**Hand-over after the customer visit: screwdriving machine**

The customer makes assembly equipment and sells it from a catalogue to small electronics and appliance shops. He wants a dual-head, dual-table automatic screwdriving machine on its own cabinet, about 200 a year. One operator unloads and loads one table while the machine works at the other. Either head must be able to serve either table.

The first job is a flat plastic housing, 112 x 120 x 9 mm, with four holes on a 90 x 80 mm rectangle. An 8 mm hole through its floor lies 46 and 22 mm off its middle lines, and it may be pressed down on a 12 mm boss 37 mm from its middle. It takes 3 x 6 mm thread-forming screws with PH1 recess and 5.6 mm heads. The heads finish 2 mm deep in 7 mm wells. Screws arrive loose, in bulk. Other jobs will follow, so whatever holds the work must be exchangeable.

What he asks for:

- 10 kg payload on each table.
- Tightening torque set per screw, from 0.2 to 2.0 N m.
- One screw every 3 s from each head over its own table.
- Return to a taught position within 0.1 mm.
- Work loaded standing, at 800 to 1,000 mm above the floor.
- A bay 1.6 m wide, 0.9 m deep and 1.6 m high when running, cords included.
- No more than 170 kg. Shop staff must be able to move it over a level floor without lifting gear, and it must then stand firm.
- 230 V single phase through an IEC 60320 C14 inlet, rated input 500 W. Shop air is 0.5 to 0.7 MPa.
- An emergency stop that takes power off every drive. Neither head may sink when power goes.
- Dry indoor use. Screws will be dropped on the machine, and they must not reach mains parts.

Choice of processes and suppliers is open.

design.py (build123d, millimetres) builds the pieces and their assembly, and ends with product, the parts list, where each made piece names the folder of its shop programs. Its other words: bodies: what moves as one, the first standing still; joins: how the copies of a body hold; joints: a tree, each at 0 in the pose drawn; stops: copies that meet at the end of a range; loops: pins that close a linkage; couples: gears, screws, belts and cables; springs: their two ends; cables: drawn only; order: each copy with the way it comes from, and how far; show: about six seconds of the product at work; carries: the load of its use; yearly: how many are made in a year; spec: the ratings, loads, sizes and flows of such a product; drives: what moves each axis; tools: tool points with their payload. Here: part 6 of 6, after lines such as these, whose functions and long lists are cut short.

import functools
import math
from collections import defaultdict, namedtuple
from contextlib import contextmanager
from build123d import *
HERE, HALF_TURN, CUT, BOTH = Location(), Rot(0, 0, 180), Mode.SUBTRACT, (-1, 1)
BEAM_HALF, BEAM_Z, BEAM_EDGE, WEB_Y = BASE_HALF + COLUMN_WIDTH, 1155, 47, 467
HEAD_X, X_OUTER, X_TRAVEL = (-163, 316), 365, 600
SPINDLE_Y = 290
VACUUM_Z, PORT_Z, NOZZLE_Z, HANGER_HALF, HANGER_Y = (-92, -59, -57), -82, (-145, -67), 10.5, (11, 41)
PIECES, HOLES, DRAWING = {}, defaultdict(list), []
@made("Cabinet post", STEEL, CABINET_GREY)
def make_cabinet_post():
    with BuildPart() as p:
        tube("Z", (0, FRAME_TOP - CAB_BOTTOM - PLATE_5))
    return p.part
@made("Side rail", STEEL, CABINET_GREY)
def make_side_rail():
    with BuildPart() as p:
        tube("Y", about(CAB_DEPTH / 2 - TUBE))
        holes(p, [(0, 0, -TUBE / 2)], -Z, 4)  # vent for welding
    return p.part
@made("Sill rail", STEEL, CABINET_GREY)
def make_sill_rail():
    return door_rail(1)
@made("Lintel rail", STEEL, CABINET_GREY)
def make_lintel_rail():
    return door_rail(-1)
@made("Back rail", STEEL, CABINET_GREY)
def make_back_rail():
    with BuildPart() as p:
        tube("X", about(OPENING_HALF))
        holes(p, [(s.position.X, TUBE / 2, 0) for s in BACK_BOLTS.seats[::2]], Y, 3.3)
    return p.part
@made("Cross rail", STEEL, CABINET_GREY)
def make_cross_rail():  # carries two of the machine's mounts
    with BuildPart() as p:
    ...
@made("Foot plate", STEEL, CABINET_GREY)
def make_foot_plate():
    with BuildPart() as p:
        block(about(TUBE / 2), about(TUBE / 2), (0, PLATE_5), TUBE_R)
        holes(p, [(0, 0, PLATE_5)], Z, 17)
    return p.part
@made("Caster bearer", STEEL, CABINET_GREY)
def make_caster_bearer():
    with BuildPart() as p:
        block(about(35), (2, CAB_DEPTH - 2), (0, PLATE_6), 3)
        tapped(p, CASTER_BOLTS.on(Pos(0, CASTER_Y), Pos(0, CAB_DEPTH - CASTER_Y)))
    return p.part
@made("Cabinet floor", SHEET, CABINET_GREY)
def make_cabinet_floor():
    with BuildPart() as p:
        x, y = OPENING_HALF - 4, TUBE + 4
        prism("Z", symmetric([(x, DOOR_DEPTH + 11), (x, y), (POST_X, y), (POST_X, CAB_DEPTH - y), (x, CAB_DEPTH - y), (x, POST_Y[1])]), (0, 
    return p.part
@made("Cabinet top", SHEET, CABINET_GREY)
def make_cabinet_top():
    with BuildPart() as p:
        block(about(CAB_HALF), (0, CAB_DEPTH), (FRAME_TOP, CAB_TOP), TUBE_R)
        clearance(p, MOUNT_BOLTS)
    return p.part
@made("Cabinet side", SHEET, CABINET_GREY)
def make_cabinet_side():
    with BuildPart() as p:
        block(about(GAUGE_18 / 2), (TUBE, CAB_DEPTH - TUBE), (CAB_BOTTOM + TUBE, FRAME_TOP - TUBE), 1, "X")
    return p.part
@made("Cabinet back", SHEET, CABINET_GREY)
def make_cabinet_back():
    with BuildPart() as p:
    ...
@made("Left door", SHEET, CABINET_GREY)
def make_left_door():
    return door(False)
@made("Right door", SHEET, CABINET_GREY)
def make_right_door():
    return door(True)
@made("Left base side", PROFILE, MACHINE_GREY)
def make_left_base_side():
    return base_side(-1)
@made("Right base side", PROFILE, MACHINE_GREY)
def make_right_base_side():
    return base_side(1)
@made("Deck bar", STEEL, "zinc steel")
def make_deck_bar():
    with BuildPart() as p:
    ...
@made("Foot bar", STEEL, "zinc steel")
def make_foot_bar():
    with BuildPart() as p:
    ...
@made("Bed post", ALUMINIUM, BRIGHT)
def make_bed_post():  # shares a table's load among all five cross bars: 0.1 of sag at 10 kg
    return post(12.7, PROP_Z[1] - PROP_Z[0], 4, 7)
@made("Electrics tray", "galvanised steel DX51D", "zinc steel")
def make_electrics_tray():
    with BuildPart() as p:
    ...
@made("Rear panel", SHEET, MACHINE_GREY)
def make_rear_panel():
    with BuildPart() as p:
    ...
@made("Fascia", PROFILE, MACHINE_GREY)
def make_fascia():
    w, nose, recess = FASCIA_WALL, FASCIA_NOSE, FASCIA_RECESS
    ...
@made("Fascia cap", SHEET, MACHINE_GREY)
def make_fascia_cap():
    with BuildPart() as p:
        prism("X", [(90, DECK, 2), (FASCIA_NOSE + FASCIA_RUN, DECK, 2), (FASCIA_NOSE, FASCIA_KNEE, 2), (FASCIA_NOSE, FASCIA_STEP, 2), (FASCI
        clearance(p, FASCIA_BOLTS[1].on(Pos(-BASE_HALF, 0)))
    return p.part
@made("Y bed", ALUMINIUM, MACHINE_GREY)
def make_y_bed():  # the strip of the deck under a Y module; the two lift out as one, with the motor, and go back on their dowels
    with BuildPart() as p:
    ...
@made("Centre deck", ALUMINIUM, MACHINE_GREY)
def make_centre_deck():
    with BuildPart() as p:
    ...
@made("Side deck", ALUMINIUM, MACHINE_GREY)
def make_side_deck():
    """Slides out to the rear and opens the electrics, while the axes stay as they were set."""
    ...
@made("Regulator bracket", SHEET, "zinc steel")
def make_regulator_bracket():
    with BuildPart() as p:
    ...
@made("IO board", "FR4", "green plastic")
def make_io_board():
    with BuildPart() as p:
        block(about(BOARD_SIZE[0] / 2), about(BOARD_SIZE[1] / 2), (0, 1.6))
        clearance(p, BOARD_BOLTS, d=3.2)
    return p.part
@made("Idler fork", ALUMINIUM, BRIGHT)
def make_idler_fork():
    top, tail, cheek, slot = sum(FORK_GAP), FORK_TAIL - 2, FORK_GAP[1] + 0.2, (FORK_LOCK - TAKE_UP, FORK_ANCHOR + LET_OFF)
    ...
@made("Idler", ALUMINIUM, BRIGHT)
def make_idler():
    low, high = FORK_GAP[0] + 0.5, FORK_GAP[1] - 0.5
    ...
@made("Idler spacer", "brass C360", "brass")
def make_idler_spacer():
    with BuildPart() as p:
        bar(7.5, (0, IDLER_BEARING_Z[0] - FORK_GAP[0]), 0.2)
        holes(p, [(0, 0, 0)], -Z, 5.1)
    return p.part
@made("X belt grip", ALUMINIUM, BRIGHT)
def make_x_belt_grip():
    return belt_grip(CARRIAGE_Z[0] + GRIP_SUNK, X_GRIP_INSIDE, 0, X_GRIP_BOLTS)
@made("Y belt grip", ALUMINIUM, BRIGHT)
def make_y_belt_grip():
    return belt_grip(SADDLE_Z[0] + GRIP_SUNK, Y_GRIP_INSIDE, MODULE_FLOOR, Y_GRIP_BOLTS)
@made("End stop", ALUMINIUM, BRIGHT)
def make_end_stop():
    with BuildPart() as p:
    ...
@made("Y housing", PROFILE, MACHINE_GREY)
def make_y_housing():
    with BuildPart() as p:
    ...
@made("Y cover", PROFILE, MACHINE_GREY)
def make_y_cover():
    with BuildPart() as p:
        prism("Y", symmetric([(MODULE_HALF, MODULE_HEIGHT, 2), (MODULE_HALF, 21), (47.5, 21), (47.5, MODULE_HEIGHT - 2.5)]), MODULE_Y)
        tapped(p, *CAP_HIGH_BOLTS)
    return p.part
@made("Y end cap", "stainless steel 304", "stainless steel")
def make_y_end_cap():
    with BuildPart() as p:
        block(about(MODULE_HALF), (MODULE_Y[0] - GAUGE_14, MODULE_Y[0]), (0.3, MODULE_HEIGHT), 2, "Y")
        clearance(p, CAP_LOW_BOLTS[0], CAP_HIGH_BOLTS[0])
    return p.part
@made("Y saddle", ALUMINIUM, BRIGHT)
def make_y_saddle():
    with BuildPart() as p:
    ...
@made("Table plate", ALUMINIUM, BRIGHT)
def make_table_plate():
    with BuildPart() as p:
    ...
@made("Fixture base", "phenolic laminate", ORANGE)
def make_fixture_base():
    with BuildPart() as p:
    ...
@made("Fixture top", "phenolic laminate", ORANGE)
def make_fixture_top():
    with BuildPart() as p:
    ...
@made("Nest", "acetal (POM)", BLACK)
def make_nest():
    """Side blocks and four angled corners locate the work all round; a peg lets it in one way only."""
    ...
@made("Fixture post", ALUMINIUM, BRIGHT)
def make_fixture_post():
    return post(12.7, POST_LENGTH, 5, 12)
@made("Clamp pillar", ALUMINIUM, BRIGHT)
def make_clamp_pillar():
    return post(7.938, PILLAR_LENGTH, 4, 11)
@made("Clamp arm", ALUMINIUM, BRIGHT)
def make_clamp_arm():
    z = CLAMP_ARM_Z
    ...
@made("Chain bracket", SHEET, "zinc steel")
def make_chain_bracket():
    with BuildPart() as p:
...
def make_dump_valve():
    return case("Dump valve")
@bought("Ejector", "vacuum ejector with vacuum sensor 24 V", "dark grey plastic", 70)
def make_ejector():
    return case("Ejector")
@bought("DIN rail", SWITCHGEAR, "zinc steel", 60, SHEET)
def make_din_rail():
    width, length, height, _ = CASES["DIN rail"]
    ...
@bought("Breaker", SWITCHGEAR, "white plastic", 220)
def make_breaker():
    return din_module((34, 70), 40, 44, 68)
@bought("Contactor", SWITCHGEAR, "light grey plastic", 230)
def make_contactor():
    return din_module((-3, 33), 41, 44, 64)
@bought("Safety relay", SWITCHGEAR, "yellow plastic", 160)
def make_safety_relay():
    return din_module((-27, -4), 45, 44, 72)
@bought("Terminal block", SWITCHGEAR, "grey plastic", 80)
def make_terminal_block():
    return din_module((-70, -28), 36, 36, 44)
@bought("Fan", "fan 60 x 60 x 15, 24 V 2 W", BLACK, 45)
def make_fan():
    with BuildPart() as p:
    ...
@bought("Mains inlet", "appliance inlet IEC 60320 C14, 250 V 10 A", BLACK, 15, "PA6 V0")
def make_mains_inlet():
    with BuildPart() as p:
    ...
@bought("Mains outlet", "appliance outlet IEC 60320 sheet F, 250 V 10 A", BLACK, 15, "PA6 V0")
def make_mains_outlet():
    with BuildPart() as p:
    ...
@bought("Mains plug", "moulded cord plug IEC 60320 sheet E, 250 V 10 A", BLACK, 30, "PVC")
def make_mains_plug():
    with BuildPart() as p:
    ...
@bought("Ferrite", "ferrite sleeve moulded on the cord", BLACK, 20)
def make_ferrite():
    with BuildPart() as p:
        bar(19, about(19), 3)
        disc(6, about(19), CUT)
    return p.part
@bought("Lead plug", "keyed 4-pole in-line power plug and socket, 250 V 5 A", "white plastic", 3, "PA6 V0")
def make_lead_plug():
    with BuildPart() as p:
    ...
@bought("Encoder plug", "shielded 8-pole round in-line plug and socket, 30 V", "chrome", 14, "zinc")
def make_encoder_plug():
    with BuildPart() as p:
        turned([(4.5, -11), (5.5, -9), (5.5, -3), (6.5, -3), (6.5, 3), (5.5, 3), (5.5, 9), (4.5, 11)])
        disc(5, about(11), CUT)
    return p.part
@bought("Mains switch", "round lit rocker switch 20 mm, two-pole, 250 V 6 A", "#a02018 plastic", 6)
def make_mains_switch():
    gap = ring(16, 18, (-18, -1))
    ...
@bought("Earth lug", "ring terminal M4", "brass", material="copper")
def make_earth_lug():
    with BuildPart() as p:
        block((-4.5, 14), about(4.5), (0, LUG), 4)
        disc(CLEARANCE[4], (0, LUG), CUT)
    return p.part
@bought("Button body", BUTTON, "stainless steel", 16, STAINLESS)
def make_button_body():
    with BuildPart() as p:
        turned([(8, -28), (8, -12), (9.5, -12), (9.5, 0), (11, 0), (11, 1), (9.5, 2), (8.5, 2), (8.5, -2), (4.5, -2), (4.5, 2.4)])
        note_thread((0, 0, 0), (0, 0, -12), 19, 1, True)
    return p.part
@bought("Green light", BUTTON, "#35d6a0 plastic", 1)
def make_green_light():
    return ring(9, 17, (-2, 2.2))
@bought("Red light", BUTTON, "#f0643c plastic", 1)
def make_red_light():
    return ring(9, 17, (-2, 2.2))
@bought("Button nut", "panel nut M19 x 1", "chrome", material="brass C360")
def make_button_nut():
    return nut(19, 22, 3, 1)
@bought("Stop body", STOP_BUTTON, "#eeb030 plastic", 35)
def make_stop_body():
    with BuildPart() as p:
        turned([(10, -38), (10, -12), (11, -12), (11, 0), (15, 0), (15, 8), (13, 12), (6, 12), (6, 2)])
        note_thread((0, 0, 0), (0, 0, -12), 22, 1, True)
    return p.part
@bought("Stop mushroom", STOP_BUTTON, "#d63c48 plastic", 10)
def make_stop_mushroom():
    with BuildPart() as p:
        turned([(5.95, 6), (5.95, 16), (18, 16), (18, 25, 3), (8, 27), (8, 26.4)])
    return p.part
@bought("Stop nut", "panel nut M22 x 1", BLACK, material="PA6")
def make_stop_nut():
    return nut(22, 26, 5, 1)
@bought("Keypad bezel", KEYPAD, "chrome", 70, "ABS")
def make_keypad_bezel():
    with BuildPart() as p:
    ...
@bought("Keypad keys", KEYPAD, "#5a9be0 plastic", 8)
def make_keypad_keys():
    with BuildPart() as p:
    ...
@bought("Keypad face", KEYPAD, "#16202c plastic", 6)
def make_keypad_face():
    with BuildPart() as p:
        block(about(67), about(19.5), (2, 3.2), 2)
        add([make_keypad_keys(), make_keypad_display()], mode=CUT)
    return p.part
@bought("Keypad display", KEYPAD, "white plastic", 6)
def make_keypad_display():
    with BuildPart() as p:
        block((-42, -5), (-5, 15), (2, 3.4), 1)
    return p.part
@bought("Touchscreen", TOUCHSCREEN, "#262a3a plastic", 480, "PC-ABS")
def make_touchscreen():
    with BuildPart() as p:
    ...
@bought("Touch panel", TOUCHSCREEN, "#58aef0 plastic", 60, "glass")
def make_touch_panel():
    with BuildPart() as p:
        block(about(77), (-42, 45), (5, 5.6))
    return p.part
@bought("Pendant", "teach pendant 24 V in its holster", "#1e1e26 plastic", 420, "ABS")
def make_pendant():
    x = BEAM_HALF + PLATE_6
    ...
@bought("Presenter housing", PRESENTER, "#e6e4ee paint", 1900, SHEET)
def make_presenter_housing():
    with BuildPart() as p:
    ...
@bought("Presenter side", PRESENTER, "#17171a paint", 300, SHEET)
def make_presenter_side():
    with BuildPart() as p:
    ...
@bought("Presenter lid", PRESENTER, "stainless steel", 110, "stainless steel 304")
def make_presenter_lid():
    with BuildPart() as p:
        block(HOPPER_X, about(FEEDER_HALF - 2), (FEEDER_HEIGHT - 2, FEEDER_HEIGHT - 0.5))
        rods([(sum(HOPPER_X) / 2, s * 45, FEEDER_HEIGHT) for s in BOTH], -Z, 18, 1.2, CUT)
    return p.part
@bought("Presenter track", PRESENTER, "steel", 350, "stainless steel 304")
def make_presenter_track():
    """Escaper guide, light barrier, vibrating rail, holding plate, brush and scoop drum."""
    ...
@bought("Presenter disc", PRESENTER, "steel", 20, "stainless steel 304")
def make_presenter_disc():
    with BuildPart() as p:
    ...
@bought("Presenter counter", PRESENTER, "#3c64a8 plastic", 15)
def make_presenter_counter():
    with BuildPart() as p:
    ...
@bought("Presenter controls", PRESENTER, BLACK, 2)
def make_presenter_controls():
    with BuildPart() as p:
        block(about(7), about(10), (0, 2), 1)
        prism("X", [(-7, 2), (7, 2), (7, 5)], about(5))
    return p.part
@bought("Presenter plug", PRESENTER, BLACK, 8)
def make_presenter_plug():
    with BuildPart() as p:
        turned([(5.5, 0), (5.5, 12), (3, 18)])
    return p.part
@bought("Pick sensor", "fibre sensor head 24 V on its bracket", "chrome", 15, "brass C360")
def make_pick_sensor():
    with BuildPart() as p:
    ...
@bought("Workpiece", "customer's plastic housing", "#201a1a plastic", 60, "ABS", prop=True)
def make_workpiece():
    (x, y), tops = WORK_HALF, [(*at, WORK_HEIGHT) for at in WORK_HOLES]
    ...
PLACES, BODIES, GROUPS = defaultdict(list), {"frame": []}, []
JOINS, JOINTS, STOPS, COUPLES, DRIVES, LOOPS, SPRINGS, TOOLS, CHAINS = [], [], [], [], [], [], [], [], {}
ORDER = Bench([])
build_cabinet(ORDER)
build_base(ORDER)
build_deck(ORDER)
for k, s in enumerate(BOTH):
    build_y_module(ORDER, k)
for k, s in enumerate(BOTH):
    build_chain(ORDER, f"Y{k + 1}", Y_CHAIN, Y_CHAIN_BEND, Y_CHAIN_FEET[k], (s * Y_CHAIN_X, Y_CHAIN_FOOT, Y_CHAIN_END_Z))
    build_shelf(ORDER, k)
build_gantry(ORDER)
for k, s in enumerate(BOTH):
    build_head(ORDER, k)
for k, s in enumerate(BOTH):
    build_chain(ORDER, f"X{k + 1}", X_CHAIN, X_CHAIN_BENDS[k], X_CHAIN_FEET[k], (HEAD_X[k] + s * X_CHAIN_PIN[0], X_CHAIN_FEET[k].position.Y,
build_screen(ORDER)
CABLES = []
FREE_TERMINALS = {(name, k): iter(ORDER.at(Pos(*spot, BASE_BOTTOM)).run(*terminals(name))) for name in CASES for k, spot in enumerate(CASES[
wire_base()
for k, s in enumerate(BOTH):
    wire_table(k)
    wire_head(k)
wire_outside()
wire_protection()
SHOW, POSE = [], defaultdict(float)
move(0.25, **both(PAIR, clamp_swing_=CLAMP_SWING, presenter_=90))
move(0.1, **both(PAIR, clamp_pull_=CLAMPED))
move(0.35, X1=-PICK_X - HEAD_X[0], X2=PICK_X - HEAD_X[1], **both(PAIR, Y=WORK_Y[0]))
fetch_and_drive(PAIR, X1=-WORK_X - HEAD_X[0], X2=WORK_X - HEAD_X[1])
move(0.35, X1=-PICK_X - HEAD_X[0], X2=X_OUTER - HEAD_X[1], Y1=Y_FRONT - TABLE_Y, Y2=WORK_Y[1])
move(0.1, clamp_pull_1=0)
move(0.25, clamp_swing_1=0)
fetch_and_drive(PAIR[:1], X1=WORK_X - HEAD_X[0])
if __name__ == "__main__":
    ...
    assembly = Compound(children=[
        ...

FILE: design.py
        *[place * make_screw("Tapping", 2.9, 9.5) for place in PLACES["Tapping screw 2.9x9.5"]],  # Tapping screw 2.9x9.5
        *[place * make_screw("Tapping", 4.2, 9.5) for place in PLACES["Tapping screw 4.2x9.5"]],  # Tapping screw 4.2x9.5
    ])

product = {
    "name": "Dual-head, dual-table automatic screwdriving machine",
    "yearly": 200,
    "pieces": PIECES,
    "bodies": BODIES,
    "joins": JOINS,
    "joints": JOINTS,
    "stops": STOPS,
    "loops": LOOPS,
    "couples": COUPLES,
    "drives": DRIVES,
    "tools": TOOLS,
    "springs": SPRINGS,
    # 230 V, 6 A: inlet, filter, rocker switch, breaker C6, terminals; from there the 24 V supply and the contactor.
    #   The contactor feeds the 48 V supply, both servo drives (200 W each) and, over terminals of their own, an outlet for each presenter. The earth core has a stud of its own on the tray;
    #   frame, rear panel, cabinet, both columns, beam and cable duct each have an earth wire and a lug.
    # 48 V, 12.5 A, from the motor supply: six stepper drives of 5 A. All six axes at rated force and full speed give 376 W and draw 540 W;
    #   peak force is the steppers' torque at low speed. Drives 1 and 4: Y motors and encoders, under the deck.
    #   Drives 3 and 6: X motors and encoders, up the columns. Drives 2 and 5: Z motors, up the columns and through the X chains.
    # 24 V, 4.2 A, from the logic supply: controller (with keypad, touchscreen and pendant), IO board, safety relay and two fans.
    # Each servo has a power lead with an earth core and an encoder lead from its drive, through column and X chain, with a plug at the head.
    # IO board outputs, 0.25 A each: two Z brakes (through the X chains) and four valves (two clamps, two ejectors).
    # IO board inputs: home sensors of X, Y and Z, two float sensors, two vacuum sensors, four clamp switches, two presenters, seven buttons.
    # The stop button opens the safety relay. One contact drops the contactor, so that all drives lose their supply; a second, on its own,
    #   opens the servo drives' safe torque off and the 48 V supply's remote off; a third takes 24 V off the IO board's stop loop, so that
    #   both brakes close, and off the dump valve, which lets the air out of clamps and ejectors. The controller reads and resets the relay.
    "cables": CABLES,
    "order": ORDER.steps,
    "show": SHOW,
    "carries": [{"on": [f"Nest-{n}"], "newtons": 100} for n in (1, 2)],
    "spec": {"grams": 150000, "volts": 230, "watts": 500, "size": [1335, None, 1440],
             "flows": [{"of": "air", "bar": 0.6, "in": [x, SPINDLE_Y, BEAM_Z + NOZZLE_Z[0] + 0.5], "out": [x + s * 12, SPINDLE_Y, BEAM_Z + PORT_Z]} for s, x in zip(BOTH, HEAD_X)]},  # 0.6 bar of vacuum
}
